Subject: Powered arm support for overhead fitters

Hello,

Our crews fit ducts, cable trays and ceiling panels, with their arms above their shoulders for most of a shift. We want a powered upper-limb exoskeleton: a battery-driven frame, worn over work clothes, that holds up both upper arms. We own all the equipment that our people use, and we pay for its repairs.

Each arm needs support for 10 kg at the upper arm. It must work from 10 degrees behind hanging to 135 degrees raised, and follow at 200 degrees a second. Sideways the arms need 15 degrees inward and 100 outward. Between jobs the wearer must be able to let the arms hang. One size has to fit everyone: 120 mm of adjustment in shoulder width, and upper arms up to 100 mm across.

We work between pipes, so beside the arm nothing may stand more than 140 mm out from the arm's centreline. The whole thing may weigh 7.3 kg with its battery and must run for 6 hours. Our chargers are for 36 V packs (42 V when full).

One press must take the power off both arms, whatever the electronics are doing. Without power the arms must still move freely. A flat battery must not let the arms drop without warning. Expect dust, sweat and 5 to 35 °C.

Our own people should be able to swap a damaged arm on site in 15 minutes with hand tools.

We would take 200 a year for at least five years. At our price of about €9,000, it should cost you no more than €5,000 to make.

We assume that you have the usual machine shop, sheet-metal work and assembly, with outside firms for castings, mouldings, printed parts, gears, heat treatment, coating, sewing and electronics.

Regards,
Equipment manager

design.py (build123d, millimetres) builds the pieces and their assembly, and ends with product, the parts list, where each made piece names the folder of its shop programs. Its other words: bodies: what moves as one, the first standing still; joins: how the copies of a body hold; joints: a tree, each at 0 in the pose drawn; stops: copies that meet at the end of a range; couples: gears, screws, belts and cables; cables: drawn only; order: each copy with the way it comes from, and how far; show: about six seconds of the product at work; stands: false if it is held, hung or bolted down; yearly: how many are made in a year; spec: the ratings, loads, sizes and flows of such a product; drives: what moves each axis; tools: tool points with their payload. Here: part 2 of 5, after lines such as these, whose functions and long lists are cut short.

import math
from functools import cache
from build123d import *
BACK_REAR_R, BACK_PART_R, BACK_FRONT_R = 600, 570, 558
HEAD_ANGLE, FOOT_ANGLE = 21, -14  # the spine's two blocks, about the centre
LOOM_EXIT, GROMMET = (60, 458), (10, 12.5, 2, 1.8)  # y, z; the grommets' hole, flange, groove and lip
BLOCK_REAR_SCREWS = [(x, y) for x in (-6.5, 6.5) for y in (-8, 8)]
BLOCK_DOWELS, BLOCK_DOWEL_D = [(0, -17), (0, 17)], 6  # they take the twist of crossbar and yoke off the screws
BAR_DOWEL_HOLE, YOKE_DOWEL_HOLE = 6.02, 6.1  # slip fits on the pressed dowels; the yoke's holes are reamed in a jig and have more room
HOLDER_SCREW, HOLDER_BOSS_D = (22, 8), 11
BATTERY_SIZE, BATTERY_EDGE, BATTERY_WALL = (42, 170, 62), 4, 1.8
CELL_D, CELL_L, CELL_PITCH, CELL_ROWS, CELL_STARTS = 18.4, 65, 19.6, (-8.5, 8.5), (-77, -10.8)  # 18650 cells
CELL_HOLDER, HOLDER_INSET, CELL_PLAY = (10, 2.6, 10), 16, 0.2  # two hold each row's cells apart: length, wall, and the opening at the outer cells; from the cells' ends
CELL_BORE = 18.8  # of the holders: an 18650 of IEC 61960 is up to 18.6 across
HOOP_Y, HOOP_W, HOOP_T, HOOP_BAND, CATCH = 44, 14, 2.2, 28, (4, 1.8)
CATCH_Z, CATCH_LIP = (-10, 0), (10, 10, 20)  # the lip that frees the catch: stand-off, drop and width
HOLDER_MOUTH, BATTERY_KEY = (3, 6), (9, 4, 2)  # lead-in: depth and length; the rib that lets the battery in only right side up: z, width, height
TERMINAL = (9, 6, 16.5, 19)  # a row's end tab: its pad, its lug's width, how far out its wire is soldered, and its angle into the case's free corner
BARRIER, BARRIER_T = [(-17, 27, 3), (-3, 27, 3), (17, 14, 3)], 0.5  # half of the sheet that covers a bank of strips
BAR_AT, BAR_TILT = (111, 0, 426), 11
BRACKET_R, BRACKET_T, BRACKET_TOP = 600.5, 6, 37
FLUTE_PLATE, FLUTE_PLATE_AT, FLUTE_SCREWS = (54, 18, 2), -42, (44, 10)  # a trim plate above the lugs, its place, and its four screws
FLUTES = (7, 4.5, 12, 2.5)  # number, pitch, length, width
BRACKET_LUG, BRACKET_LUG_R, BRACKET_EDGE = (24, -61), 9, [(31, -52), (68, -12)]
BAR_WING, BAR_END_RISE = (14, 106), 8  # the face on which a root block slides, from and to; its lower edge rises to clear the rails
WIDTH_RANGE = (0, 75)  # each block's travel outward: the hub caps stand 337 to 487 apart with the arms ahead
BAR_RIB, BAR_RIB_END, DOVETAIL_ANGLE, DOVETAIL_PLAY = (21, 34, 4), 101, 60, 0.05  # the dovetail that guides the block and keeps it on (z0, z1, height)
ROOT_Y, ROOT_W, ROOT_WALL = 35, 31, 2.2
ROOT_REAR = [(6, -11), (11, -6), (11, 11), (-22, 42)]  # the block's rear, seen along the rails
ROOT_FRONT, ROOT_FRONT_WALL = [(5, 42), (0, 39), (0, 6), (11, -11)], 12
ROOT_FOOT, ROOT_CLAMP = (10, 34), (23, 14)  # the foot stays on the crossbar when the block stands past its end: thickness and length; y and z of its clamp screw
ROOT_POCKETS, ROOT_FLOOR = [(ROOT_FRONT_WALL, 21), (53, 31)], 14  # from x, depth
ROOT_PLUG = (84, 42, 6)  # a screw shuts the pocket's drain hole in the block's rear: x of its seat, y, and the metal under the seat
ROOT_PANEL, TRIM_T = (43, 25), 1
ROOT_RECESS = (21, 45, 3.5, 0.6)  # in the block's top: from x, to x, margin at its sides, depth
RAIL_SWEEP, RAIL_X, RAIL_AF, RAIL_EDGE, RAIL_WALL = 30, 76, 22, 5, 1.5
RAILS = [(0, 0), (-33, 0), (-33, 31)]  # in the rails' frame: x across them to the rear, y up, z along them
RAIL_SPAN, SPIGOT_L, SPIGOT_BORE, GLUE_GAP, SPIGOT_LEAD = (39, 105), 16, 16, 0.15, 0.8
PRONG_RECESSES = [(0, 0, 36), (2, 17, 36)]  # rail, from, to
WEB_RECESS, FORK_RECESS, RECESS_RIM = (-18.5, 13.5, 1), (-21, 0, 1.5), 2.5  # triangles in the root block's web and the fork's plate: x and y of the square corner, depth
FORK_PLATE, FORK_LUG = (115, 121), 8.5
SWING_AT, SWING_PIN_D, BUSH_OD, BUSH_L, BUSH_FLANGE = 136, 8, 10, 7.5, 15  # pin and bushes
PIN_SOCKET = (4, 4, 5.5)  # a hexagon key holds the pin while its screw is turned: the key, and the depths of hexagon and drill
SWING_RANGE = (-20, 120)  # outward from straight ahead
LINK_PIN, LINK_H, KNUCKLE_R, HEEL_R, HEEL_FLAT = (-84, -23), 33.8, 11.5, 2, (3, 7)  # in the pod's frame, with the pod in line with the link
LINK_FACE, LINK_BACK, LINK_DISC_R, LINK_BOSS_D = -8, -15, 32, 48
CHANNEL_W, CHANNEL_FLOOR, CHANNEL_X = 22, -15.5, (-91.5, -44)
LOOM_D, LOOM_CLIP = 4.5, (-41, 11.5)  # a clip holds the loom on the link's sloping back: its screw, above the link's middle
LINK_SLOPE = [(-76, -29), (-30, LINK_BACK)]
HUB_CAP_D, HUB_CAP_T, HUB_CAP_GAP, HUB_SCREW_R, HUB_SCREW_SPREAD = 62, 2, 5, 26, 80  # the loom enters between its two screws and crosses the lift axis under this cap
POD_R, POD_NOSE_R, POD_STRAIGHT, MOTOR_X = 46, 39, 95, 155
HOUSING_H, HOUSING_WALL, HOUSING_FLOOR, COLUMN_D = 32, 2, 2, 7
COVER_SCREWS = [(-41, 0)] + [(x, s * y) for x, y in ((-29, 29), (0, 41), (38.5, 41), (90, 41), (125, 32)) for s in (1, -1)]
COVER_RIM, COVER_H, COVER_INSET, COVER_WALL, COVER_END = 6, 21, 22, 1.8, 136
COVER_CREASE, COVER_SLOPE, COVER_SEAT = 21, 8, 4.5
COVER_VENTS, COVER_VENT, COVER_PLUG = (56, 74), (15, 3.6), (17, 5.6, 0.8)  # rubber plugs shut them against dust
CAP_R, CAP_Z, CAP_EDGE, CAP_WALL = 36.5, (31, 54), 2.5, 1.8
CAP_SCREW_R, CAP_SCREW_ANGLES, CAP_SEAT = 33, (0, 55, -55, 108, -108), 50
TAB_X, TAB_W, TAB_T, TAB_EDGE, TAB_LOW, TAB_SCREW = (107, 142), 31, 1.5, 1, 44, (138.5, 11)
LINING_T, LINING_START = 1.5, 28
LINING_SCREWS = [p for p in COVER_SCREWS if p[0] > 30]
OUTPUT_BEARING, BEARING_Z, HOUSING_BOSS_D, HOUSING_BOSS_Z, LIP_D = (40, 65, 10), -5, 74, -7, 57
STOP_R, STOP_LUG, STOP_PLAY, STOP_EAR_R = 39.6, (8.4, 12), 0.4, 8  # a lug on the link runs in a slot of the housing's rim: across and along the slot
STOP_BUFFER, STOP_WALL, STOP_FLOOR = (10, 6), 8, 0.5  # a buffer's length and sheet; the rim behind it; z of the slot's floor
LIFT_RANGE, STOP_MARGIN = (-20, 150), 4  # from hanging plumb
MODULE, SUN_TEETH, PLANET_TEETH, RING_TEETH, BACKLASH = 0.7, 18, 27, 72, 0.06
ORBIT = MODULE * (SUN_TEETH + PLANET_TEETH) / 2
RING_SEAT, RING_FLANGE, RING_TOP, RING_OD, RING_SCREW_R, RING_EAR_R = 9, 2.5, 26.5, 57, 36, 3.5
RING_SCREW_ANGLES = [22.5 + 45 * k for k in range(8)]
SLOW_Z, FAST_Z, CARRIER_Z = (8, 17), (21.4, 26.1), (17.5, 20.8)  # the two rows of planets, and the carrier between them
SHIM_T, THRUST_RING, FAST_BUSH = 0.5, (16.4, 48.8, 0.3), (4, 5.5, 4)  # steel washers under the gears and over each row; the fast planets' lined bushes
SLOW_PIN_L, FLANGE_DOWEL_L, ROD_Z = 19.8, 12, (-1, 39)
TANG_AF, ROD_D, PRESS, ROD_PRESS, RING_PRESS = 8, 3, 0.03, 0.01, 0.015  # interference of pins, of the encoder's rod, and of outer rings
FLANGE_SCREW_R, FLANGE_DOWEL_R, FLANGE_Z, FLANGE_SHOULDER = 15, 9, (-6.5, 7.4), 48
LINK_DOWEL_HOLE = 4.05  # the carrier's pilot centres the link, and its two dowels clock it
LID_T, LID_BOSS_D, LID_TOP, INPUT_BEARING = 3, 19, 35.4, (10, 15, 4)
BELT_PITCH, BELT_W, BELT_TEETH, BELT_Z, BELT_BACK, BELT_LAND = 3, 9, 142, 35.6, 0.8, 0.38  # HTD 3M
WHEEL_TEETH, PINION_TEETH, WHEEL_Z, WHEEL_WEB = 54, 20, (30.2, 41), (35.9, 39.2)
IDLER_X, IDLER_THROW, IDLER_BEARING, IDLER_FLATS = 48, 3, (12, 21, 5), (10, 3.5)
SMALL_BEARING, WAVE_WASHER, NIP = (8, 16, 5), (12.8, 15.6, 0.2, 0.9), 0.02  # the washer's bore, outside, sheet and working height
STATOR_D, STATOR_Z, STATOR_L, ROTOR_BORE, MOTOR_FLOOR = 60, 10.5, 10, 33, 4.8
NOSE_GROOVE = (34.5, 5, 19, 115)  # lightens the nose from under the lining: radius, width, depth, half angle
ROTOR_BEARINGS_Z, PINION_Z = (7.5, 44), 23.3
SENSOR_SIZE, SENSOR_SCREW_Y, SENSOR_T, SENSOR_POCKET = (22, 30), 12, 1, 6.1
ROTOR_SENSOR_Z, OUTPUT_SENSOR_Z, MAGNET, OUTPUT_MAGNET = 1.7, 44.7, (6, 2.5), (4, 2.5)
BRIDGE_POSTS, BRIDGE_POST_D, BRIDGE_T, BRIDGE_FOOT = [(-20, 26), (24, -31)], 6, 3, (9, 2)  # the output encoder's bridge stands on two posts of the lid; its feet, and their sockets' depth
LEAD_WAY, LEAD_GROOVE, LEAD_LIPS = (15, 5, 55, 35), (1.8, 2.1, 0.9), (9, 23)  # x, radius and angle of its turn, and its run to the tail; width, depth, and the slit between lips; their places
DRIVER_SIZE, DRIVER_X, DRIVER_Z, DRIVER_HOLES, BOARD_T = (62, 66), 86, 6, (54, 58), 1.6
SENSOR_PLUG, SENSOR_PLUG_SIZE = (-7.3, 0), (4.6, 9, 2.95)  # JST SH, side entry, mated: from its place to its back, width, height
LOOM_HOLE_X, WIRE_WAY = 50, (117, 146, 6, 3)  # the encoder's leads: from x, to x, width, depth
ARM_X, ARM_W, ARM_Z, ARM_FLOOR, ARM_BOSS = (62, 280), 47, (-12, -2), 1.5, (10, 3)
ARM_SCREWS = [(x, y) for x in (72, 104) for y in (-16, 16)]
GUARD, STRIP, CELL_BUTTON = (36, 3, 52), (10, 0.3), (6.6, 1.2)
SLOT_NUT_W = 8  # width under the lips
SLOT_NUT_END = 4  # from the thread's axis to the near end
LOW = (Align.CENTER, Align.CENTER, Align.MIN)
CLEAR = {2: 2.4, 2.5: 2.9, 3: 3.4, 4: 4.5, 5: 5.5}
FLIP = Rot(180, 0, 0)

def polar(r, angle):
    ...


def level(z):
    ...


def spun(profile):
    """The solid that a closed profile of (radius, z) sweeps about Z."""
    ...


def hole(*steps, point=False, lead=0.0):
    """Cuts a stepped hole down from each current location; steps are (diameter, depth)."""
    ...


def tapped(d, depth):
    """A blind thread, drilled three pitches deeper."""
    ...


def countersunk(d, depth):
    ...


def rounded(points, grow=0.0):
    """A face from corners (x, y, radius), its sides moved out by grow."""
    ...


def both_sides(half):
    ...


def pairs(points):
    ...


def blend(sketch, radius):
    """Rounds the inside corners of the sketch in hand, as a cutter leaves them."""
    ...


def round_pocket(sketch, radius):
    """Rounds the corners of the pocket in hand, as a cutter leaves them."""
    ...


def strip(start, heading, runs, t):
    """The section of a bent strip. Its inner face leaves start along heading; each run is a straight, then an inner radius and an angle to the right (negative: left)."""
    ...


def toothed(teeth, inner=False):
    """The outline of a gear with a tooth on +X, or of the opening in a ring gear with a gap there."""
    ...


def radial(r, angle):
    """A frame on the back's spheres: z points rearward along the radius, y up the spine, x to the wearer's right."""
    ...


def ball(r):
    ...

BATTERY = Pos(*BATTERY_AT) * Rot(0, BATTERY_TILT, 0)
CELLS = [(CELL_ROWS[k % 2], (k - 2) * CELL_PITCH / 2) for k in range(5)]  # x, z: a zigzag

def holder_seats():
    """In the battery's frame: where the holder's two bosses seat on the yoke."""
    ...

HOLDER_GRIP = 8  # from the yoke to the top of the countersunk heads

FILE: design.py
def make_battery_holder():
    x, y, z = (size + 0.6 for size in BATTERY_SIZE)
    with BuildPart() as holder:
        with Locations((-x / 2, 0, 0)):
            Box(14, 2 * HOOP_Y + HOOP_W, z + 2 * HOOP_T, align=(Align.MAX, Align.CENTER, Align.CENTER))
        with BuildSketch(Plane.XZ.offset(HOOP_Y), Plane.XZ.offset(-HOOP_Y)) as hoop:
            Rectangle(x + 2 * HOOP_T, z + 2 * HOOP_T)
            chamfer(hoop.vertices().group_by(Axis.X)[-1], BATTERY_EDGE + 1)
            with Locations((x / 2 - 12, z / 2 + HOOP_T)):  # the buckle on top
                RectangleRounded(14, 4.4, 1.5)
            with BuildSketch(mode=Mode.SUBTRACT) as way:
                Rectangle(x, z)
                chamfer(way.vertices().group_by(Axis.X)[-1], BATTERY_EDGE)
        extrude(amount=HOOP_W / 2, both=True)
        with Locations((x / 2, 0, 0)):
            Box(1.6, 2 * HOOP_Y, HOOP_BAND, align=(Align.MIN, Align.CENTER, Align.CENTER))
        with Locations((x / 2, 0, CATCH_Z[0])):  # the catch rides up the case's chamfer
            Box(CATCH[1] + 0.25, CATCH[0], CATCH_Z[1] - CATCH_Z[0], align=(Align.MAX, Align.CENTER, Align.MIN))
        off, drop, wide = CATCH_LIP
        with BuildSketch(Plane.XZ):  # a fingertip lifts the band by this lip to free the catch
            with Locations((x / 2, -HOOP_BAND / 2)):
                Polygon((0, 0), (off, -2), (off, -drop), (off + 2, -drop), (off + 2, 0), (1.6, 4), (0, 4), align=None)
        extrude(amount=wide / 2, both=True)
        (deep, length), end = HOLDER_MOUTH, HOOP_Y + HOOP_W / 2
        with BuildSketch():  # both mouths flare
            for s in (-1, 1):
                Polygon(*[(-x / 2, s * (end - length)), (-x / 2, s * end), (-x / 2 - deep, s * end)][::s], align=None)
        extrude(amount=z / 2, both=True, mode=Mode.SUBTRACT)
        with Locations((-x / 2, 0, BATTERY_KEY[0])):
            Box(BATTERY_KEY[2], 2 * end, BATTERY_KEY[1] + 1, align=(Align.MAX, Align.CENTER, Align.CENTER), mode=Mode.SUBTRACT)
        add(BATTERY.inverse() * ball(BACK_REAR_R + 0.2), mode=Mode.SUBTRACT)
        with Locations(holder_seats()):
            Cylinder(HOLDER_BOSS_D / 2, HOLDER_GRIP, align=LOW)
        with Locations([place * Pos(0, 0, HOLDER_GRIP + 8) for place in holder_seats()]):
            hole((9.2, 8))
        with Locations([place * Pos(0, 0, HOLDER_GRIP) for place in holder_seats()]):
            countersunk(4, HOLDER_GRIP)
    return holder.part


def make_cell_holder():
    (length, wall, opening), (x, _, z) = CELL_HOLDER, (size - 2 * BATTERY_WALL for size in BATTERY_SIZE)
    with BuildPart() as holder:
        with BuildSketch():
            add(wrapped([(*CELLS[k], CELL_D / 2 + wall) for k in (0, 1, 3, 4)]))
            with Locations((CELL_ROWS[0], 0)):  # it fills the corners under the lid
                Rectangle(x / 2, z, align=(Align.MAX, Align.CENTER))
            with Locations((x / 2, 0)):
                Rectangle(x - CELL_PLAY, z - 2 * CELL_PLAY, align=(Align.MAX, Align.CENTER), mode=Mode.INTERSECT)
            with Locations(CELLS):
                Circle(CELL_BORE / 2, mode=Mode.SUBTRACT)
            with Locations([(CELL_ROWS[0], s * z / 2) for s in (-1, 1)]):
                Rectangle(opening, opening, mode=Mode.SUBTRACT)
        extrude(amount=length)
    return holder.part


def make_cell_tab():  # nickel-plated strip like the links
    pad_d, wide, reach, _ = TERMINAL
    with BuildPart() as tab:
        with BuildSketch() as outline:
            Circle(pad_d / 2)
            with Locations((reach / 2, 0)):
                SlotCenterToCenter(reach, wide)
            blend(outline, 2)
        extrude(amount=STRIP[1])
    return tab.part


def make_cell_barrier():
    with BuildPart() as barrier:
        with BuildSketch():
            add(rounded(BARRIER + [(x, -y, r) for x, y, r in BARRIER[::-1]]))
        extrude(amount=BARRIER_T)
    return barrier.part


def make_cell_strip():
    with BuildPart() as strip:
        with BuildSketch():
            RectangleRounded(CELL_PITCH + 7, STRIP[0], 2)
        extrude(amount=STRIP[1])
    return strip.part


# ======================================================================= crossbar and shoulder chain
BAR = Pos(*BAR_AT) * Rot(0, BAR_TILT, 0)
BRACKET = radial(BRACKET_R, HEAD_ANGLE)
RAIL_IN_BAR = Location(Plane((RAIL_X, -ROOT_Y - ROOT_W, 0), x_dir=(*polar(1, -RAIL_SWEEP), 0), z_dir=(*polar(1, -90 - RAIL_SWEEP), 0)))
BAR_IN_RAIL, BAR_IN_BRACKET = RAIL_IN_BAR.inverse(), BRACKET.inverse() * BAR
ROOT_OUTLINE = [(RAIL_X + x / math.cos(math.radians(RAIL_SWEEP)), z) for x, z in ROOT_REAR] + ROOT_FRONT
ROOT_INNER = Plane(BAR_IN_RAIL * Plane.XZ.offset(ROOT_Y).location)  # the root block's inner face; z points into the block
ROOT_FACE = Plane(BAR_IN_RAIL * Plane.YZ.location)  # its front face; z points into the block
FORK_Y = (RAILS[0][1] - RAIL_AF / 2, RAILS[2][1] + RAIL_AF / 2)
PIN_X = RAILS[2][0]
CUTTER_R = 3.2  # left by the 6 mm end mill


def dovetail(grow=0.0, deeper=0.0):
    """The rib's section in the crossbar's x and z."""
    (low, high, rib), slope = BAR_RIB, 1 / math.tan(math.radians(DOVETAIL_ANGLE))
    sides = [(x, (rib - x) * slope - grow) for x in (0, rib + deeper)]
    return [(x, low + inset) for x, inset in sides] + [(x, high - inset) for x, inset in sides[::-1]]


def flute_screws():
    return [(x, FLUTE_PLATE_AT + y) for x, y in corners(FLUTE_SCREWS)]


NUT_WAY = ROOT_CLAMP[0] + WIDTH_RANGE[0] - SLOT_NUT_END - 3  # where the nuts' channels begin; they run out at the crossbar's ends


def make_crossbar():
    face = Plane(BAR_IN_BRACKET * Plane.YZ.location)  # x across the wearer, y up, z to the rear
    (inner, outer), (clamp_y, clamp_z), top = BAR_WING, ROOT_CLAMP, face.from_local_coords((0, BRACKET_TOP, 0)).Y
    outline = both_sides(BRACKET_EDGE + [(outer, BAR_END_RISE), (outer, top)])
    with BuildPart() as bar:
        with BuildSketch() as plate:
            Polygon(*outline, align=None)
            with Locations([(x, y + 4) for x, y in pairs([BRACKET_LUG])]):
                SlotCenterToCenter(8, 2 * BRACKET_LUG_R, rotation=90)
            blend(plate, CUTTER_R)
        extrude(amount=BRACKET_T)
        with BuildPart():
            with BuildSketch(face):
                with Locations(pairs([((inner + outer) / 2, BRACKET_TOP / 2)])):
                    Rectangle(outer - inner, BRACKET_TOP)
            extrude(amount=-40)
            with BuildSketch(*[Plane(BAR_IN_BRACKET * Plane.XZ.offset(y).location) for y in (inner, -BAR_RIB_END)]):
                Polygon(*dovetail(), align=None)
            extrude(amount=BAR_RIB_END - inner)
            with BuildSketch():
                Polygon(*outline, align=None)
            extrude(amount=60, mode=Mode.INTERSECT)
        with BuildSketch(face.offset(1)):  # slots for the clamp screws
            with Locations(pairs([(clamp_y + sum(WIDTH_RANGE) / 2, clamp_z)])):
                SlotCenterToCenter(WIDTH_RANGE[1] - WIDTH_RANGE[0] - 0.5, CLEAR[5])
        extrude(amount=-10, mode=Mode.SUBTRACT)
        for depth, wide, corner in ((5, SLOT_NUT_W + 0.3, CUTTER_R), (4, CLEAR[5], 2.2)):  # channels for their nuts, and room for the nuts' ribs
            with BuildSketch(face.offset(-depth)):
                with Locations(pairs([(NUT_WAY + outer / 2, clamp_z)])):
                    RectangleRounded(outer, wide, corner)
            extrude(amount=-20, mode=Mode.SUBTRACT)
        with Locations([(x, y, BRACKET_T) for x, y in flute_screws()]):
            hole((2.5, BRACKET_T))
        with Locations([(x, y, BRACKET_T) for x, y in BLOCK_REAR_SCREWS]):
            countersunk(5, BRACKET_T)
        with Locations([Pos(x, y) * FLIP for x, y in BLOCK_DOWELS]):
            hole((BAR_DOWEL_HOLE, BRACKET_T), lead=0.3)
        with Locations([(x, y, BRACKET_T) for x, y in pairs([BRACKET_LUG])]):  # the way to two shell screws
            hole((10, BRACKET_T))
    return bar.part


def make_fluted_plate():
    (wide, high, t), (count, pitch, *flute) = FLUTE_PLATE, FLUTES
    with BuildPart() as plate:
        with BuildSketch():
            RectangleRounded(wide, high, 2)
            with Locations(corners(FLUTE_SCREWS)):
                Circle(CLEAR[2.5] / 2, mode=Mode.SUBTRACT)
        extrude(amount=t)
        with BuildSketch(level(t)):
            with GridLocations(pitch, 0, count, 1):
                SlotOverall(*flute, rotation=90)
        extrude(amount=-0.8, mode=Mode.SUBTRACT)
    return plate.part


def rail_section(inset=0.0):
    with BuildSketch() as section:
        Rectangle(RAIL_AF - 2 * inset, RAIL_AF - 2 * inset)
        chamfer(section.vertices(), RAIL_EDGE - inset * (2 - math.sqrt(2)))
    return section.sketch


def prongs(z0, z1, inset=0.0):
    with BuildSketch(level(z0)) as three:
        with Locations(RAILS):
            add(rail_section(inset))
    extrude(three.sketch, amount=z1 - z0)


def web_recess(outline, z, size, corner):
    """Sinks a triangle into the face at z, inside the rim of its outline."""
    with BuildSketch(level(z)) as recess:
        add(rounded([(x, y, 0) for x, y in outline], -RECESS_RIM))
        with Locations(size[:2]):
            Rectangle(50, 50, align=(Align.MIN, Align.MIN), mode=Mode.INTERSECT)
        round_pocket(recess, corner)
    extrude(recess.sketch, amount=size[2], dir=(0, 0, -1), mode=Mode.SUBTRACT)


def spigots(shoulder, way):
    """Three spigots from a shoulder along z, each with a lead-in at its end."""
    with BuildPart(mode=Mode.PRIVATE) as spigot:
        extrude(rail_section(RAIL_WALL + GLUE_GAP), amount=SPIGOT_L * way, dir=(0, 0, 1))
        chamfer(spigot.faces().sort_by(Axis.Z)[::way][-1].edges(), SPIGOT_LEAD)
    with Locations([(x, y, shoulder) for x, y in RAILS]):
        add(spigot.part)


def make_rail():
    with BuildPart() as rail:
        with BuildSketch():
            add(rail_section())
            add(rail_section(RAIL_WALL), mode=Mode.SUBTRACT)
        extrude(amount=RAIL_SPAN[1] - RAIL_SPAN[0])
    return rail.part


def root_screw():
    """On the foot's rear face, in the rails' frame."""
    return ROOT_FACE.location * Pos(-ROOT_CLAMP[0], ROOT_CLAMP[1], ROOT_FOOT[0])


def root_plug():
    """Under the drain screw's head, in the rails' frame."""
    return ROOT_FACE.location * Pos(-ROOT_PLUG[1], 0, ROOT_PLUG[0])


@cache
def make_root_block():
    low, high = FORK_Y
    outline = [*ROOT_REAR, (-90, high), (-90, low)]
    with BuildPart() as root:
        with BuildSketch(level(-40)):
            Polygon(*outline, align=None)
        extrude(amount=40 + ROOT_FLOOR)
        web_recess(outline, ROOT_FLOOR, WEB_RECESS, 4.2)
        with BuildSketch(level(ROOT_FLOOR)) as step:
            with Locations((PIN_X, low)):
                Rectangle(50, high - low, align=(Align.MAX, Align.MIN))
            with Locations(RAILS[1:]):
                add(rail_section())
            blend(step, 4.2)
        extrude(amount=RAIL_SPAN[0] - ROOT_FLOOR)
        prongs(ROOT_FLOOR, RAIL_SPAN[0])
        spigots(RAIL_SPAN[0], 1)
        with BuildSketch(ROOT_INNER):
            Polygon(*ROOT_OUTLINE, align=None)
        extrude(amount=120, mode=Mode.INTERSECT)
        for start, depth in ROOT_POCKETS:
            with BuildSketch(ROOT_INNER) as pocket:
                add(rounded([(x, z, 0) for x, z in ROOT_OUTLINE], -ROOT_WALL))
                with Locations((start, -20)):
                    Rectangle(90, 90, align=(Align.MIN, Align.MIN), mode=Mode.INTERSECT)
                with Locations((ROOT_PLUG[0] - ROOT_PLUG[2], 7)):  # metal round the drain screw
                    Rectangle(30, 30, align=(Align.MIN, Align.MAX), mode=Mode.SUBTRACT)
                round_pocket(pocket, 5.2)
            extrude(amount=depth, mode=Mode.SUBTRACT)
        with BuildSketch(ROOT_INNER):
            Polygon((ROOT_FOOT[0], high), *ROOT_FRONT[:3], (ROOT_FOOT[0], ROOT_FRONT[2][1]), align=None)
        extrude(amount=-ROOT_FOOT[1])
        with BuildSketch(ROOT_INNER.offset(-ROOT_FOOT[1])):  # groove for the crossbar's rib
            Polygon(*dovetail(DOVETAIL_PLAY, 0.3), align=None)
        extrude(amount=80, mode=Mode.SUBTRACT)
        x0, x1, margin, deep = ROOT_RECESS
        with BuildSketch(Plane(BAR_IN_RAIL * Pos((x0 + x1) / 2, -ROOT_Y - ROOT_W / 2, high))):
            RectangleRounded(x1 - x0, ROOT_W - 2 * margin, CUTTER_R)
        extrude(amount=-deep, mode=Mode.SUBTRACT)
        for rail, z0, z1 in PRONG_RECESSES:
            with BuildSketch(Plane.YZ.offset(RAILS[rail][0] + RAIL_AF / 2)):
                with Locations((RAILS[rail][1], (z0 + z1) / 2)):
                    SlotOverall(z1 - z0, 7, rotation=90)
            extrude(amount=-1, mode=Mode.SUBTRACT)
        with Locations([(x, y, RAIL_SPAN[0] + SPIGOT_L) for x, y in RAILS]):
            hole((SPIGOT_BORE, RAIL_SPAN[0] + SPIGOT_L - ROOT_FLOOR - 2), point=True)
        with Locations(root_screw()):
            hole((CLEAR[5], ROOT_FOOT[0]))
        with Locations(root_plug() * Pos(0, 0, 6)):
            hole((6, 6), (3, 7 + ROOT_PLUG[2]))
    return root.part


def make_root_cover():
    with BuildPart() as cover:
        with BuildSketch():
            add(rounded([(x, z, 3) for x, z in ROOT_OUTLINE[:len(ROOT_REAR)] + [(ROOT_FOOT[0] - 0.7, z) for z in FORK_Y[::-1]]], -1))
        extrude(amount=TRIM_T)
    return cover.part


def make_root_panel():
    with BuildPart() as panel:
        with BuildSketch():
            RectangleRounded(*ROOT_PANEL, 1.5)
        extrude(amount=TRIM_T)
    return panel.part


@cache
def make_fork():
    (low, high), (plate0, plate1), r = FORK_Y, FORK_PLATE, RAIL_AF / 2
    edge = r - RAIL_EDGE
    outline = [(PIN_X - edge, low), (edge, low), (r, -edge), (r, edge), (PIN_X + edge, high), (PIN_X - edge, high), (PIN_X - r, high - RAIL_EDGE), (PIN_X - r, low + RAIL_EDGE)]
    with BuildPart() as fork:
        with BuildSketch(level(plate0)):
            Polygon(*outline, align=None)
            with Locations(RAILS):
                add(rail_section())
        extrude(amount=SWING_AT + r - plate0)
        with Locations((0, (low + high) / 2, plate1)):  # the gap for the link
            Box(120, high - low - 2 * FORK_LUG, 40, align=LOW, mode=Mode.SUBTRACT)
        with BuildSketch(Plane.XZ) as beyond:  # the lugs' outline
            with Locations((-15, plate1)):
                Rectangle(80, 40, align=(Align.CENTER, Align.MIN))
            with Locations((PIN_X, SWING_AT)):
                Circle(r, mode=Mode.SUBTRACT)
            reach = Vector(r - PIN_X, plate1 - SWING_AT)
            touch = Vector(PIN_X, SWING_AT) + Vector(*polar(r, math.degrees(math.atan2(reach.Y, reach.X) + math.acos(r / reach.length))))
            Polygon((PIN_X - r - 1, plate1), (r, plate1), (touch.X, touch.Y), (PIN_X - r - 1, SWING_AT), align=None, mode=Mode.SUBTRACT)
        extrude(amount=60, both=True, mode=Mode.SUBTRACT)
        web_recess(outline, plate1, FORK_RECESS, CUTTER_R)
        prongs(RAIL_SPAN[1], plate0)
        spigots(RAIL_SPAN[1], -1)
        with Locations([Pos(x, y, RAIL_SPAN[1] - SPIGOT_L) * FLIP for x, y in RAILS]):
            hole((SPIGOT_BORE, SPIGOT_L + plate0 - RAIL_SPAN[1]), point=True)
        with Locations(Pos(PIN_X, high, SWING_AT) * Rot(-90, 0, 0)):
            hole((11, 2), (SWING_PIN_D, high - low))
    return fork.part


PIN_L = FORK_Y[1] - FORK_Y[0] + 0.1
PIN_R = SWING_PIN_D / 2 - 0.015
SWING_PIN = [(0, PIN_L), (5, PIN_L), (5.3, PIN_L - 0.3), (5.3, PIN_L - 2), (PIN_R, PIN_L - 2), (PIN_R, 0.6), (PIN_R - 0.4, 0), (0, 0)]


def make_swing_pin():
    key, deep, drilled = PIN_SOCKET
    with BuildPart() as pin:
        add(spun(SWING_PIN))
        with Locations((0, 0, PIN_L)):
            hole((key, drilled), point=True)
        with BuildSketch(level(PIN_L)):
            RegularPolygon((key + 0.05) / 2, 6, major_radius=False)
        extrude(amount=-deep, mode=Mode.SUBTRACT)
        with Locations(FLIP):
            tapped(4, 10)
    return pin.part


def heels():
    """The rounded corners of the two flats that lie down on the fork's plate at the ends of the swing."""
    corner = lambda swing, aside: Vector(LINK_PIN) + Vector(SWING_AT - FORK_PLATE[1] - HEEL_R, aside).rotate(Axis.Z, 270 - RAIL_SWEEP - swing)
    return [[(*tuple(corner(swing, way * s))[:2], HEEL_R) for s in HEEL_FLAT[::way]] for swing, way in zip(SWING_RANGE, (1, -1))]


def on_stop_arc(length):
    return math.degrees(length / STOP_R)


def sector(r0, r1, start, end):
    """The face between two radii and two angles."""
    return strip(polar(r0, end), end - 90, [(0, r0, end - start)], r1 - r0)


LUG_ANGLE = 270 + BAR_TILT - sum(LIFT_RANGE) / 2  # of the left link's lug
STOP_HALF = (LIFT_RANGE[1] - LIFT_RANGE[0]) / 2 + STOP_MARGIN + on_stop_arc(STOP_LUG[1] / 2)  # from the slot's middle to a buffer's face
STOP_END = STOP_HALF + on_stop_arc(STOP_BUFFER[0])
STOP_SLOT = (STOP_R - STOP_LUG[0] / 2 - STOP_PLAY, STOP_R + STOP_LUG[0] / 2 + STOP_PLAY)
FLANGE_SCREWS = [polar(FLANGE_SCREW_R, 30 + 60 * k) for k in range(6)]
FLANGE_DOWELS = [(s * FLANGE_DOWEL_R, 0) for s in (-1, 1)]
LINK_SEAT = FLANGE_Z[0] - 0.1
HUB_SCREWS = [polar(HUB_SCREW_R, 180 + k * HUB_SCREW_SPREAD) for k in (1, 0)]


def clip_screw(hand=1):
    """On the link's sloping back, z pointing out of it; hand is -1 on the right link."""
    (x0, z0), (x1, z1), (x, y) = *LINK_SLOPE, LOOM_CLIP
    return Location(Plane((x, -hand * y, z0 + (z1 - z0) * (x - x0) / (x1 - x0)), x_dir=(0, hand, 0), z_dir=(z1 - z0, 0, x0 - x1)))


def wrapped(circles):
    """The face inside a band that lies round circles (x, y, r), listed anticlockwise."""
    touch = []
    for (x0, y0, r0), (x1, y1, r1) in zip(circles, circles[1:] + circles[:1]):
        out = math.degrees(math.atan2(y1 - y0, x1 - x0) - math.acos((r0 - r1) / math.hypot(x1 - x0, y1 - y0)))
        touch.append(out)
    edges = []
    for k, (x, y, r) in enumerate(circles):
        at = lambda angle, c=circles[k]: (c[0] + polar(c[2], angle)[0], c[1] + polar(c[2], angle)[1], 0)
        turn = (touch[k] - touch[k - 1]) % 360
        edges += [Edge.make_three_point_arc(at(touch[k - 1]), at(touch[k - 1] + turn / 2), at(touch[k])),
                  Edge.make_line(at(touch[k]), at(touch[k], circles[(k + 1) % len(circles)]))]
    return Face(Wire(edges))


@cache
def make_link():
    (pin_x, pin_z), (inner, outer) = LINK_PIN, heels()
    with BuildPart() as link:
        with BuildSketch(level(BEARING_Z)) as side:
            add(wrapped([(0, 0, LINK_DISC_R), (*polar(STOP_R, LUG_ANGLE), STOP_EAR_R)]))
            Rectangle(-pin_x + 20, LINK_H, align=(Align.MAX, Align.CENTER))
            blend(side, 5.2)
        extrude(amount=-38)
        with BuildSketch(Plane.XZ) as plan:
            add(wrapped([(pin_x, pin_z, KNUCKLE_R), *inner, (pin_x + 12, LINK_FACE - 8, 8), *outer]))
            Polygon((40, LINK_FACE), (pin_x + 12, LINK_FACE), *LINK_SLOPE, (40, LINK_BACK), align=None)
            blend(plan, 6)
        extrude(amount=40, both=True, mode=Mode.INTERSECT)
        with Locations((0, 0, LINK_FACE)):
            Cylinder(LINK_BOSS_D / 2, BEARING_Z - LINK_FACE, align=LOW)
        with BuildSketch(level(LINK_FACE)) as lug:  # the lift's stop
            half = on_stop_arc(STOP_LUG[1] / 2)
            add(sector(STOP_R - STOP_LUG[0] / 2, STOP_R + STOP_LUG[0] / 2, LUG_ANGLE - half, LUG_ANGLE + half))
            fillet(lug.vertices(), 1)
        extrude(amount=-LINK_FACE)
        with Locations((0, 0, BEARING_Z)):  # deeper than the carrier's pilot, so that the screws clamp the inner ring
            hole((OUTPUT_BEARING[0], BEARING_Z - LINK_SEAT), lead=0.4)
        with BuildSketch(level(BEARING_Z)):  # the channel for the insert
            with Locations((CHANNEL_X[1], 0)):
                RectangleRounded(80, CHANNEL_W, 5.2, align=(Align.MAX, Align.CENTER))
        extrude(amount=CHANNEL_FLOOR - BEARING_Z, mode=Mode.SUBTRACT)
        with BuildSketch(level(LINK_FACE)):
            with Locations((CHANNEL_X[0], 0)):
                RectangleRounded(20, CHANNEL_W, 5.2, align=(Align.MAX, Align.CENTER))
        extrude(amount=-35, mode=Mode.SUBTRACT)
        with Locations(clip_screw()):
            tapped(4, 6.5)
        with Locations([Pos(x, y, LINK_BACK) * FLIP for x, y in FLANGE_SCREWS]):
            countersunk(4, 10)
        with Locations([Pos(x, y, LINK_BACK) * FLIP for x, y in HUB_SCREWS]):
            hole((3, LINK_FACE - LINK_BACK))
        with Locations([(x, y, LINK_SEAT) for x, y in FLANGE_DOWELS]):
            hole((LINK_DOWEL_HOLE, 10))
        for side in (-1, 1):
            with Locations(Pos(pin_x, side * LINK_H / 2, pin_z) * Rot(-90 * side, 0, 0)):
                hole((BUSH_OD, LINK_H / 2 + 1), lead=0.5)  # H7, from which the wrapped bush takes its bore
    return link.part

def make_link_insert():
    (pin_x, pin_z), start, r = LINK_PIN, CHANNEL_X[1] - 13, KNUCKLE_R - 0.2
    with BuildPart() as insert:
        with BuildSketch(Plane.XZ):
            add(wrapped([(pin_x, pin_z, r), (start + 6, LINK_FACE - 6.3, 6), (pin_x - 3, LINK_FACE - 5.6, 5)]))
        extrude(amount=CHANNEL_W / 2 - 0.2, both=True)
        with Locations((CHANNEL_X[0] - 0.2, 0, CHANNEL_FLOOR)):  # the link's core, with the cutter's corners
            Box(80, 30, 30, align=(Align.MIN, Align.CENTER, Align.MAX), mode=Mode.SUBTRACT)
        with BuildSketch(level(CHANNEL_FLOOR)):
            with Locations((CHANNEL_X[0], 0)):
                Rectangle(20, 30, align=(Align.MAX, Align.CENTER))
                RectangleRounded(19.8, CHANNEL_W - 0.4, 5.2, align=(Align.MAX, Align.CENTER), mode=Mode.SUBTRACT)
        extrude(amount=-30, mode=Mode.SUBTRACT)
        with Locations((start, 0, LINK_FACE)):
            Box(20, 30, 30, align=(Align.MIN, Align.CENTER, Align.CENTER), mode=Mode.SUBTRACT)
    return insert.part


def make_hub_cap():
    with BuildPart() as cap:
        with BuildSketch():
            Circle(HUB_CAP_D / 2)
            with Locations(HUB_SCREWS):
                Circle(CLEAR[3] / 2, mode=Mode.SUBTRACT)
        extrude(amount=HUB_CAP_T)
    return cap.part


# ======================================================================= pod: housing and covers
MOTOR = (MOTOR_X, 0)
RING_SCREWS = [polar(RING_SCREW_R, angle) for angle in RING_SCREW_ANGLES]
CAP_SCREWS = [(MOTOR_X + x, y) for x, y in (polar(CAP_SCREW_R, angle) for angle in CAP_SCREW_ANGLES)]
TAB_SCREWS = [(TAB_SCREW[0], s * TAB_SCREW[1]) for s in (-1, 1)]
DRIVER_SCREWS = [(DRIVER_X + s * DRIVER_HOLES[0] / 2, t * DRIVER_HOLES[1] / 2) for s in (-1, 1) for t in (-1, 1)]
SENSOR_SCREWS = [(0, s * SENSOR_SCREW_Y) for s in (-1, 1)]
VENT_Z = HOUSING_H + COVER_RIM / 2 + 0.4
SMALL_SEAT, INPUT_SEAT = SMALL_BEARING[1] - RING_PRESS, INPUT_BEARING[1] - RING_PRESS
CAP_BEARING_SEAT = (SMALL_BEARING[1] + 0.02, SMALL_BEARING[2] + WAVE_WASHER[3])


def pod_outline(inset=0.0):
    return wrapped([(0, 0, POD_R - inset), (POD_STRAIGHT, -6, POD_R - 6 - inset), (MOTOR_X, 0, POD_NOSE_R - inset), (POD_STRAIGHT, 6, POD_R - 6 - inset)])


def housing_room():
    """The housing's main pocket: inside its wall, round the screw columns, and short of the motor."""
    with BuildSketch() as room:
        add(pod_outline(HOUSING_WALL))
        with Locations((COVER_SCREWS[-1][0], 0)):
            Rectangle(100, 100, align=(Align.MIN, Align.CENTER), mode=Mode.SUBTRACT)
        with Locations(MOTOR):
            Circle(STATOR_D / 2 + 2, mode=Mode.SUBTRACT)
        with Locations(COVER_SCREWS):
            Circle(COLUMN_D / 2, mode=Mode.SUBTRACT)
        with Locations([(x, y * 1.13) for x, y in COVER_SCREWS[-2:]]):
            Circle(COLUMN_D / 2, mode=Mode.SUBTRACT)
        round_pocket(room, CUTTER_R)
    return room.sketch


@cache
def make_pod_housing():
    bore, outside, wide = OUTPUT_BEARING
    with BuildPart() as housing:
        extrude(pod_outline(), amount=HOUSING_H, dir=(0, 0, 1))
        with BuildSketch() as rim:  # the bearing's boss, and the rim that holds the stop's slot
            Circle(HOUSING_BOSS_D / 2)
            add(sector(STOP_SLOT[0], POD_R, 180 - STOP_END - on_stop_arc(STOP_WALL), 180 + STOP_END + on_stop_arc(STOP_WALL)))
            add(pod_outline(), mode=Mode.INTERSECT)
            blend(rim, CUTTER_R)
        extrude(amount=HOUSING_BOSS_Z)
        with Locations(ARM_SCREWS):
            Cylinder(ARM_BOSS[0] / 2, ARM_BOSS[1], align=(Align.CENTER, Align.CENTER, Align.MAX))
        extrude(housing_room().moved(Pos(0, 0, RING_SEAT)), amount=HOUSING_H, dir=(0, 0, 1), mode=Mode.SUBTRACT)
        with BuildSketch(level(HOUSING_FLOOR)) as floor:  # the driver's bay, in front of the reducer's seat
            add(housing_room())
            with Locations((25, 0)):
                Rectangle(100, 100, align=(Align.MAX, Align.CENTER), mode=Mode.SUBTRACT)
            Circle(RING_SCREW_R + 4, mode=Mode.SUBTRACT)
            round_pocket(floor, CUTTER_R)
        extrude(amount=RING_SEAT, mode=Mode.SUBTRACT)
        with Locations([(x, y, HOUSING_FLOOR) for x, y in DRIVER_SCREWS]):
            Cylinder(2.8, DRIVER_Z - HOUSING_FLOOR, align=LOW)
        with Locations([(x, y, HOUSING_FLOOR) for x, y in ARM_SCREWS]):
            Cylinder(4, 2, align=LOW)
        with Locations((0, 0, RING_SEAT)):  # seat of the output bearing
            hole((outside, RING_SEAT - BEARING_Z), (LIP_D, 20), lead=0.5)
        with Locations((*MOTOR, HOUSING_H)):  # the cap's pilot, and the stator's seat
            hole((2 * CAP_R + 0.06, HOUSING_H - CAP_Z[0]), lead=0.4)
        with Locations((*MOTOR, CAP_Z[0])):
            hole((STATOR_D + 0.05, CAP_Z[0] - STATOR_Z), (STATOR_D - 2.8, CAP_Z[0] - MOTOR_FLOOR), lead=0.6)
        with Locations((MOTOR_X - STATOR_D / 2, 0, 23)):  # the way for the belt and the motor's leads
            Box(24, 32, 20, align=LOW, mode=Mode.SUBTRACT)
        with Locations((*MOTOR, MOTOR_FLOOR)):
            Cylinder(21, ROTOR_BEARINGS_Z[0] - MOTOR_FLOOR, align=LOW)
            Cylinder(14.5, ROTOR_BEARINGS_Z[0] + SMALL_BEARING[2] - MOTOR_FLOOR, align=LOW)
        with Locations((*MOTOR, ROTOR_BEARINGS_Z[0] + SMALL_BEARING[2])):
            hole((SMALL_SEAT, SMALL_BEARING[2]), (13.4, 10), lead=0.4)
        with BuildSketch() as bay:  # the rotor encoder's bay
            with Locations(MOTOR):
                RectangleRounded(SENSOR_SIZE[0] + 2, SENSOR_SIZE[1] + 2, 4)
        extrude(amount=ROTOR_SENSOR_Z + SENSOR_T, mode=Mode.SUBTRACT)
        with BuildSketch() as bay:
            with Locations(MOTOR):
                RectangleRounded(SENSOR_SIZE[0] + 2, 2 * SENSOR_SCREW_Y - 5, CUTTER_R)
            with Locations((MOTOR_X + SENSOR_PLUG[0] - SENSOR_PLUG_SIZE[0], 0)):  # room for its plug, and for the lead to bend
                RectangleRounded(11, SENSOR_PLUG_SIZE[1] + 2, CUTTER_R)
        extrude(amount=SENSOR_POCKET, mode=Mode.SUBTRACT)
        with BuildSketch():
            with Locations(((WIRE_WAY[0] + WIRE_WAY[1]) / 2, 0)):
                SlotOverall(WIRE_WAY[1] - WIRE_WAY[0] + 4, WIRE_WAY[2] + 0.4)
        extrude(amount=WIRE_WAY[3] + 0.5, mode=Mode.SUBTRACT)
        with BuildSketch(level(STOP_FLOOR)) as slot:  # for the link's lug and its two buffers
            add(sector(*STOP_SLOT, 180 - STOP_END, 180 + STOP_END))
            fillet(slot.vertices(), CUTTER_R)
        extrude(amount=HOUSING_BOSS_Z - STOP_FLOOR, mode=Mode.SUBTRACT)
        radius, wide, deep, half = NOSE_GROOVE
        with BuildSketch():
            SlotArc(Edge.make_circle(radius, Plane((*MOTOR, 0)), start_angle=-half, end_angle=half), wide)
        extrude(amount=deep, mode=Mode.SUBTRACT)
        with Locations([(x, y, HOUSING_H) for x, y in COVER_SCREWS]):
            tapped(3, 7)
        with Locations([(x, y, CAP_Z[0]) for x, y in CAP_SCREWS]):
            tapped(2.5, 7)
        with Locations([(x, y, RING_SEAT) for x, y in RING_SCREWS]):
            tapped(3, 5.3)
        with Locations([(x, y, DRIVER_Z) for x, y in DRIVER_SCREWS]):
            hole((2.5, DRIVER_Z))
        with Locations([Pos(x, y, -ARM_BOSS[1]) * FLIP for x, y in ARM_SCREWS]):
            hole((4, 8))
        with Locations([Pos(x, y) * FLIP for x, y in LINING_SCREWS]):
            tapped(2.5, 5.5)
        with Locations([Pos(MOTOR_X + x, y, ROTOR_SENSOR_Z + SENSOR_T) * FLIP for x, y in SENSOR_SCREWS]):
            tapped(2, 5)
        with Locations((LOOM_HOLE_X, 0, HOUSING_FLOOR)):
            hole((GROMMET[0], HOUSING_FLOOR))
    return housing.part


def make_stop_buffer():
    with BuildPart() as buffer:
        with BuildSketch() as outline:
            add(sector(STOP_SLOT[0] + 0.1, STOP_SLOT[1] - 0.1, 0, STOP_END - STOP_HALF))
            fillet(outline.vertices().sort_by(Axis.Y)[-2:], CUTTER_R)
        extrude(amount=STOP_BUFFER[1])
    return buffer.part


def cover_body(wall=0.0):
    """The faceted cover, or with wall the room under it."""
    slant = math.atan2(COVER_H - COVER_RIM, COVER_INSET)
    knee = HOUSING_H + COVER_RIM - wall * math.tan(math.pi / 4 - slant / 2)
    with BuildPart() as cover:
        extrude(pod_outline(wall).moved(Pos(0, 0, HOUSING_H - wall)), amount=knee - HOUSING_H + wall, dir=(0, 0, 1))
        top = pod_outline(COVER_INSET + wall * math.tan(slant / 2)).moved(Pos(0, 0, HOUSING_H + COVER_H - wall))
        add(Solid.make_loft([pod_outline(wall).moved(Pos(0, 0, knee)).outer_wire(), top.outer_wire()], ruled=True))
        split(bisect_by=Plane(Pos(COVER_CREASE, 0, HOUSING_H + COVER_H - wall) * Rot(0, -COVER_SLOPE, 0)), keep=Keep.BOTTOM)
        split(bisect_by=Plane.YZ.offset(COVER_END - wall), keep=Keep.BOTTOM)
    return cover.part


def make_pod_cover():
    with BuildPart() as cover:
        add(cover_body())
        add(cover_body(COVER_WALL), mode=Mode.SUBTRACT)
        with BuildPart() as bosses:
            with Locations([(x, y, HOUSING_H) for x, y in COVER_SCREWS]):
                Cylinder(4.4, COVER_H, align=LOW)
            add(cover_body(COVER_WALL / 2), mode=Mode.INTERSECT)
        with Locations([(x, s * (POD_R - HOUSING_WALL - 0.95), HOUSING_H - 1.5) for x in (19,) for s in (-1, 1)]):  # lips that locate it
            Box(20, 1.5, 1.5, align=LOW)
        with Locations([(19, s * (POD_R - HOUSING_WALL - 0.6), HOUSING_H) for s in (-1, 1)]):
            Box(20, 2.2, 3, align=LOW)
        with BuildSketch(level(HOUSING_H)):  # room for the motor cap and its tab
            with Locations(MOTOR):
                Circle(CAP_R + 0.4)
            with Locations((TAB_X[0] - 0.4, 0)):
                Rectangle(40, TAB_W + 0.8, align=(Align.MIN, Align.CENTER))
        extrude(amount=30, mode=Mode.SUBTRACT)
        with Locations([(x, y, HOUSING_H + COVER_H) for x, y in COVER_SCREWS]):
            hole((6, COVER_H - COVER_SEAT), (CLEAR[3], COVER_H))
        with BuildSketch(Plane.XZ):
            with Locations([(x, VENT_Z) for x in COVER_VENTS]):
                SlotOverall(*COVER_VENT)
        extrude(amount=POD_R + 1, both=True, mode=Mode.SUBTRACT)
    return cover.part


def make_cover_plug():
    with BuildPart() as plug:
        with BuildSketch():
            SlotOverall(*COVER_PLUG[:2])
        extrude(amount=COVER_PLUG[2])
        fillet(plug.edges().group_by(Axis.Z)[-1], 0.6)
        with BuildSketch():
            SlotOverall(COVER_VENT[0] + 0.1, COVER_VENT[1] + 0.1)
        extrude(amount=-COVER_WALL)
    return plug.part


def make_motor_cap():
    (low, top), seat = CAP_Z, ROTOR_BEARINGS_Z[1]
    screws, tabs = ([(x - MOTOR_X, y) for x, y in places] for places in (CAP_SCREWS, TAB_SCREWS))
    with BuildPart() as cap:
        with Locations((0, 0, low)):
            Cylinder(CAP_R, top - low, align=LOW)
        chamfer(cap.edges().filter_by(GeomType.CIRCLE).sort_by(Axis.Z)[-1], CAP_EDGE)
        for z, inset in ((top - 4.5, 0), (top - CAP_WALL, 2)):
            with BuildSketch(level(low)) as room:
                Circle(CAP_R - CAP_WALL - inset)
                with Locations(screws):
                    Circle(3.7, mode=Mode.SUBTRACT)
                round_pocket(room, CUTTER_R)
            extrude(amount=z - low, mode=Mode.SUBTRACT)
        with Locations((-CAP_R, 0, low)):  # the belt's way out
            Box(16, TAB_W - 1, TAB_LOW - 1 - low, align=LOW, mode=Mode.SUBTRACT)
        with Locations((0, 0, seat)):
            Cylinder(10, top - seat - 1, align=LOW)
        with Locations([(x, y, top - 6) for x, y in tabs]):
            Cylinder(2.6, 5, align=LOW)
        with Locations(Pos(0, 0, seat) * FLIP):  # the outer ring slides here, under a wave washer
            hole((CAP_BEARING_SEAT[0], CAP_BEARING_SEAT[1]), (13.4, SMALL_BEARING[2] + 3), lead=0.4)
        with Locations([(x, y, top) for x, y in screws]):
            hole((5, top - CAP_SEAT), (CLEAR[2.5], top - low))
        with Locations([(x, y, top) for x, y in tabs]):
            hole((2, 6))
    return cap.part


def make_cap_tab():
    (x0, x1), top = TAB_X, CAP_Z[1]
    with BuildPart() as tab:
        with BuildSketch(level(top)):
            with Locations((x0, 0)):
                RectangleRounded(x1 - x0, TAB_W, 1.5, align=(Align.MIN, Align.CENTER))
        extrude(amount=TAB_T)
        chamfer(tab.edges().group_by(Axis.Z)[-1], TAB_EDGE)
        with BuildSketch(level(TAB_LOW)):
            with Locations((x0, 0)):
                RectangleRounded(x1 - x0, TAB_W, 1.5, align=(Align.MIN, Align.CENTER))
            with Locations(MOTOR):
                Circle(CAP_R + 0.2, mode=Mode.SUBTRACT)
            with Locations((x0 + 8, 0)):
                RectangleRounded(10, TAB_W - 4, CUTTER_R, mode=Mode.SUBTRACT)
        extrude(amount=top - TAB_LOW)
        with Locations([(x, y, top + TAB_T) for x, y in TAB_SCREWS]):
            hole((CLEAR[2], TAB_T))
    return tab.part


def make_pod_lining():
    with BuildPart() as lining:
        with BuildSketch() as plate:
            add(pod_outline(0.4))
            with Locations((LINING_START, 0)):
                Rectangle(80, 100, align=(Align.MAX, Align.CENTER), mode=Mode.SUBTRACT)
            Circle(HOUSING_BOSS_D / 2 + 0.5, mode=Mode.SUBTRACT)
            with Locations(ARM_SCREWS):
                Circle(ARM_BOSS[0] / 2 + 0.3, mode=Mode.SUBTRACT)
            with Locations((LOOM_HOLE_X, 0)):
                Circle(GROMMET[1] / 2 + 0.5, mode=Mode.SUBTRACT)
            with Locations(LINING_SCREWS):
                Circle(CLEAR[2.5] / 2, mode=Mode.SUBTRACT)
        extrude(amount=LINING_T)
    return lining.part


# ======================================================================= pod: two-stage planetary reducer
# Teeth, needles, bushes and washers run in 4 g of lithium grease NLGI 1, filled before the lid goes on; it is not drawn
SUN_R, PLANET_R = (MODULE * (teeth + 2) / 2 for teeth in (SUN_TEETH, PLANET_TEETH))
PLANET_PLACES = [polar(ORBIT, 120 * k) for k in range(3)]
RING_TEETH_Z = SLOW_Z[0] + 0.5
RING_FOOT = BEARING_Z + OUTPUT_BEARING[2] - NIP  # ground to the measured bearing, so that it nips the outer ring as the flange seats
RING_BLANK = [(26.75, RING_FOOT), (32.1, RING_FOOT), (32.48, RING_FOOT + 0.4), (32.48, RING_SEAT), (RING_SCREW_R + RING_EAR_R, RING_SEAT),
              (RING_SCREW_R + RING_EAR_R, RING_SEAT + RING_FLANGE), (RING_OD / 2, RING_SEAT + RING_FLANGE), (RING_OD / 2, RING_TOP - 0.4), (RING_OD / 2 - 0.4, RING_TOP),
              (24, RING_TOP), (24, RING_TEETH_Z), (26.75, RING_TEETH_Z)]
OUTPUT_CARRIER = [(0, FLANGE_Z[0]), (19.59, FLANGE_Z[0]), (19.99, FLANGE_Z[0] + 0.4), (19.99, BEARING_Z + OUTPUT_BEARING[2]),
                  (FLANGE_SHOULDER / 2, BEARING_Z + OUTPUT_BEARING[2]),
                  (FLANGE_SHOULDER / 2, FLANGE_Z[1] - 0.3), (FLANGE_SHOULDER / 2 - 0.3, FLANGE_Z[1]), (0, FLANGE_Z[1])]
FAST_CARRIER = [(3.9, CARRIER_Z[0]), (19.7, CARRIER_Z[0]), (20, CARRIER_Z[0] + 0.3), (20, CARRIER_Z[1] - 0.3), (19.7, CARRIER_Z[1]), (3.9, CARRIER_Z[1])]
TANG_R = 4.75  # turned round, before its flats are milled
SLOW_SUN = [(1.525, SLOW_Z[0]), (SUN_R - 0.3, SLOW_Z[0]), (SUN_R, SLOW_Z[0] + 0.3), (SUN_R, CARRIER_Z[0]), (TANG_R, CARRIER_Z[0]), (TANG_R, CARRIER_Z[1]),
            (1.525, CARRIER_Z[1])]
INPUT_Z = RING_TOP + 0.1
FAST_SUN = [(2.75, FAST_Z[0]), (SUN_R - 0.3, FAST_Z[0]), (SUN_R, FAST_Z[0] + 0.3), (SUN_R, FAST_Z[1]), (5.4, FAST_Z[1]), (5.4, INPUT_Z), (INPUT_BEARING[0] / 2, INPUT_Z),
            (INPUT_BEARING[0] / 2, WHEEL_WEB[0] - 0.3), (TANG_R, WHEEL_WEB[0]), (TANG_R, WHEEL_WEB[1]), (2.75, WHEEL_WEB[1])]
SLOW_PIN_D, FAST_PIN_D, NEEDLE_OD = 5, 4, 9
NEEDLE_SEAT = NEEDLE_OD - 0.012  # 9 N6, from which a drawn cup takes its size; its pin is a bearing roller, within h5
# A fast planet is ground to 5.5 H6, which closes its wrapped bush to 4.000 to 4.048; its pin is a bearing roller, 4 h6
SLOW_PIN_FLOOR, DOWEL_FLOOR = SLOW_Z[1] - SLOW_PIN_L, FLANGE_Z[0] + FLANGE_DOWEL_L / 2


def planet_blank(bore, width):
    return [(bore / 2 + 0.3, 0), (PLANET_R - 0.3, 0), (PLANET_R, 0.3), (PLANET_R, width - 0.3), (PLANET_R - 0.3, width), (bore / 2 + 0.3, width), (bore / 2, width - 0.3),
            (bore / 2, 0.3)]


SLOW_PLANET, FAST_PLANET = planet_blank(NEEDLE_SEAT, SLOW_Z[1] - SLOW_Z[0]), planet_blank(FAST_BUSH[1], FAST_Z[1] - FAST_Z[0])


def cut_teeth(teeth, z0, z1):
    """Cuts the gaps of an outside gear into the blank in hand."""
    with BuildSketch(level(z0)) as gaps:
        Circle(MODULE * teeth / 2 + 3)
        add(toothed(teeth), mode=Mode.SUBTRACT)
    extrude(gaps.sketch, amount=z1 - z0, mode=Mode.SUBTRACT)


def cut_tang(z0, z1):
    """Mills the hexagon that is pressed into a broached hole."""
    with BuildSketch(level(z0)) as flats:
        Circle(TANG_R + 1)
        RegularPolygon((TANG_AF + PRESS) / 2, 6, major_radius=False, mode=Mode.SUBTRACT)
    extrude(flats.sketch, amount=z1 - z0, mode=Mode.SUBTRACT)


def broach_hex(z0, z1):
    with BuildSketch(level(z0)) as hexagon:
        RegularPolygon(TANG_AF / 2, 6, major_radius=False)
    extrude(hexagon.sketch, amount=z1 - z0, mode=Mode.SUBTRACT)


def make_ring_gear():
    with BuildPart() as ring:
        add(spun(RING_BLANK))
        extrude(toothed(RING_TEETH, inner=True).moved(Pos(0, 0, RING_TEETH_Z)), amount=RING_TOP, dir=(0, 0, 1), mode=Mode.SUBTRACT)
        with BuildSketch(level(RING_SEAT)):  # scallops between the screws
            with PolarLocations(RING_SCREW_R + 7, len(RING_SCREWS)):
                Circle(10, mode=Mode.ADD)
        extrude(amount=RING_FLANGE, mode=Mode.SUBTRACT)
        with Locations([(x, y, RING_SEAT + RING_FLANGE) for x, y in RING_SCREWS]):
            hole((3.2, RING_FLANGE))
    return ring.part


def make_output_carrier():
    with BuildPart() as carrier:
        add(spun(OUTPUT_CARRIER))
        low, top = FLANGE_Z
        with Locations([(x, y, top) for x, y in FLANGE_SCREWS]):
            hole((4, top - low))
        for places, d, press, floor in ((PLANET_PLACES, SLOW_PIN_D, PRESS, SLOW_PIN_FLOOR), ([(0, 0)], ROD_D, ROD_PRESS, ROD_Z[0])):  # each pin is pressed to a floor, with a knock-out hole in it
            with Locations([(x, y, top) for x, y in places]):
                hole((d - press, top - floor), (d / 2, top - low), lead=0.3)
        with Locations([Pos(x, y, low) * FLIP for x, y in FLANGE_DOWELS]):
            hole((4 - PRESS, DOWEL_FLOOR - low), (2, top - low), lead=0.3)
    return carrier.part


def make_fast_carrier():
    with BuildPart() as carrier:
        add(spun(FAST_CARRIER))
        broach_hex(*CARRIER_Z)
        with Locations([(x, y, CARRIER_Z[1]) for x, y in PLANET_PLACES]):  # the pins are pressed down to the anvil, flush with the underside
            hole((FAST_PIN_D - PRESS, 5), lead=0.3)
    return carrier.part


def make_thrust_ring():
    return make_ring(*THRUST_RING)


def make_slow_sun():
    with BuildPart() as sun:
        add(spun(SLOW_SUN))
        cut_teeth(SUN_TEETH, SLOW_Z[0], CARRIER_Z[0])
        cut_tang(*CARRIER_Z)
    return sun.part


def make_fast_sun():
    with BuildPart() as sun:
        add(spun(FAST_SUN))
        cut_teeth(SUN_TEETH, *FAST_Z)
        cut_tang(*WHEEL_WEB)
    return sun.part


def planet(blank):
    with BuildPart() as gear:
        add(spun(blank))
        cut_teeth(PLANET_TEETH, 0, 10)
    return gear.part


def make_slow_planet():
    return planet(SLOW_PLANET)


def make_fast_planet():
    return planet(FAST_PLANET)


# ======================================================================= pod: belt stage and rotor
WHEEL_R, PINION_R = (teeth * BELT_PITCH / (2 * math.pi) for teeth in (WHEEL_TEETH, PINION_TEETH))


def belt_runs(idler_y):
    """The belt's pitch line, anticlockwise: for each wheel its centre, radius (negative for the idler on its back), and the angles at which the belt arrives and leaves."""
    wheels = [(0, 0, WHEEL_R), (*MOTOR, PINION_R), (IDLER_X, idler_y, -IDLER_BEARING[1] / 2 - BELT_BACK)]
    out = [math.atan2(b[1] - a[1], b[0] - a[0]) - math.acos((a[2] - b[2]) / math.dist(a[:2], b[:2])) for a, b in zip(wheels, wheels[1:] + wheels[:1])]
    return [(*w, out[k - 1], out[k - 1] + math.copysign((math.copysign(1, w[2]) * (out[k] - out[k - 1])) % math.tau, w[2])) for k, w in enumerate(wheels)]


def belt_at(runs, s, lift=0.0):
    """The point s along the belt and lift outside its pitch line; past its end."""
    for (x, y, r, a0, a1), (x2, y2, r2, *_) in zip(runs, runs[1:] + runs[:1]):
        if s <= r * (a1 - a0):
            return x + (r + lift) * math.cos(a0 + s / r), y + (r + lift) * math.sin(a0 + s / r)
        s -= r * (a1 - a0)
        free = math.sqrt((x2 - x) ** 2 + (y2 - y) ** 2 - (r - r2) ** 2)
        if s <= free:
            return x + (r + lift) * math.cos(a1) - s * math.sin(a1), y + (r + lift) * math.sin(a1) + s * math.cos(a1)
        s -= free
    return s


def tight_idler():
    """The y to which the eccentric brings the idler in to take up the belt."""
    low, high = 10, 30
    for _ in range(30):
        middle = (low + high) / 2
        low, high = (middle, high) if 1000 - belt_at(belt_runs(middle), 1000) > BELT_TEETH * BELT_PITCH else (low, middle)
    return low


IDLER_Y = tight_idler()
BELT = belt_runs(IDLER_Y)
IDLER_SCREW = (IDLER_X + IDLER_THROW, round(IDLER_Y, 1))
IDLER_Z = BELT_Z - IDLER_BEARING[2]
IDLER_TOP = BELT_Z + IDLER_BEARING[2] + IDLER_FLATS[1]
LID_Z, LID_SEAT = RING_TOP + LID_T, RING_OD + 0.04  # the legs are bored to the ring gear's ground outside
ECCENTRIC = [(0, LID_Z), (7.2, LID_Z), (7.2, IDLER_Z), (5.985, IDLER_Z), (5.985, IDLER_TOP - 0.3), (5.7, IDLER_TOP), (0, IDLER_TOP)]
WHEEL_TIP = round(WHEEL_R - BELT_LAND, 2)
WHEEL_RIM = 22
MAGNET_TOP = OUTPUT_SENSOR_Z - 2.1
CUP_R, CUP_FOOT, CUP_BORE, CUP_POCKET = 2.5, ROD_Z[1] - 5, ROD_D + 0.05, OUTPUT_MAGNET[0] + 0.05  # it is bonded down on the rod's end, and the fast sun passes over it
MAGNET_CUP = [(0, ROD_Z[1]), (CUP_BORE / 2, ROD_Z[1]), (CUP_BORE / 2, CUP_FOOT), (CUP_R - 0.3, CUP_FOOT), (CUP_R, CUP_FOOT + 0.3), (CUP_R, MAGNET_TOP),
              (CUP_POCKET / 2, MAGNET_TOP), (CUP_POCKET / 2, MAGNET_TOP - OUTPUT_MAGNET[1]), (0, MAGNET_TOP - OUTPUT_MAGNET[1])]
SHAFT_END, SHAFT_R, SHAFT_FLAT = ROTOR_SENSOR_Z + SENSOR_T + 2.1, SMALL_BEARING[0] / 2, 0.5
ROTOR_SHAFT = [(0, SHAFT_END + MAGNET[1]), (3.025, SHAFT_END + MAGNET[1]), (3.025, SHAFT_END), (SHAFT_R - 0.3, SHAFT_END), (SHAFT_R, SHAFT_END + 0.3), (SHAFT_R, 12.5),
               (5.2, 12.5), (5.2, 13.3),
               (ROTOR_BORE / 2 - 0.5, 13.3), (ROTOR_BORE / 2 - 0.015, 13.8), (ROTOR_BORE / 2 - 0.015, STATOR_Z + STATOR_L + 2), (18, STATOR_Z + STATOR_L + 2), (18, PINION_Z),
               (SHAFT_R, PINION_Z),
               (SHAFT_R, 48.6), (SHAFT_R - 0.4, 49), (0, 49)]


def make_reducer_lid():
    legs = RING_SCREW_ANGLES[::2]
    with BuildPart() as lid:
        with BuildSketch(level(RING_TOP)) as plate:
            Circle(LID_SEAT / 2)
            for angle in legs:
                add(wrapped([(*polar(20, angle), 4.4), (*polar(RING_SCREW_R, angle), 4.4)]))
            add(wrapped([(*polar(RING_SCREW_R, legs[0]), 4.4), (*IDLER_SCREW, 7.5)]))
            for post, leg in zip(BRIDGE_POSTS, RING_SCREWS[2::4]):
                add(wrapped([(*leg, 4.4), (*post, BRIDGE_POST_D / 2 + 1)]))
            blend(plate, CUTTER_R)
        extrude(amount=LID_T)
        with BuildSketch(level(RING_SEAT + RING_FLANGE)):  # legs, which centre it on the ring gear
            for angle in legs:
                add(wrapped([(*polar(20, angle), 3), (*polar(RING_SCREW_R, angle), 3)]))
        extrude(amount=RING_TOP - RING_SEAT - RING_FLANGE)
        with Locations(Pos(0, 0, RING_SEAT + RING_FLANGE) * FLIP):
            hole((LID_SEAT, RING_TOP - RING_SEAT - RING_FLANGE), lead=0.5)
        with Locations((*IDLER_SCREW, RING_TOP - 3)):
            Cylinder(3.4, 3, align=LOW)
        with Locations((0, 0, LID_Z)):
            Cylinder(LID_BOSS_D / 2, LID_TOP - LID_Z, align=LOW)
            with Locations(BRIDGE_POSTS):
                Cylinder(BRIDGE_POST_D / 2, LID_TOP - LID_Z, align=LOW)
        with Locations([(x, y, LID_TOP) for x, y in BRIDGE_POSTS]):
            tapped(2.5, 6.5)
        with Locations(Pos(0, 0, RING_TOP) * FLIP):
            hole((INPUT_SEAT, INPUT_Z + 2 * INPUT_BEARING[2] - RING_TOP), (13.2, 12), lead=0.3)
        with Locations([(*polar(RING_SCREW_R, angle), LID_Z) for angle in legs]):
            countersunk(3, 20)
        with Locations((*IDLER_SCREW, LID_Z)):
            hole((3, 6))
    return lid.part


def lead_way(along):
    """On the run of the output encoder's lead, after its turn; x points along it."""
    x, r, angle, _ = LEAD_WAY
    return Pos(x, -r) * Rot(0, 0, -angle) * Pos(along, r)
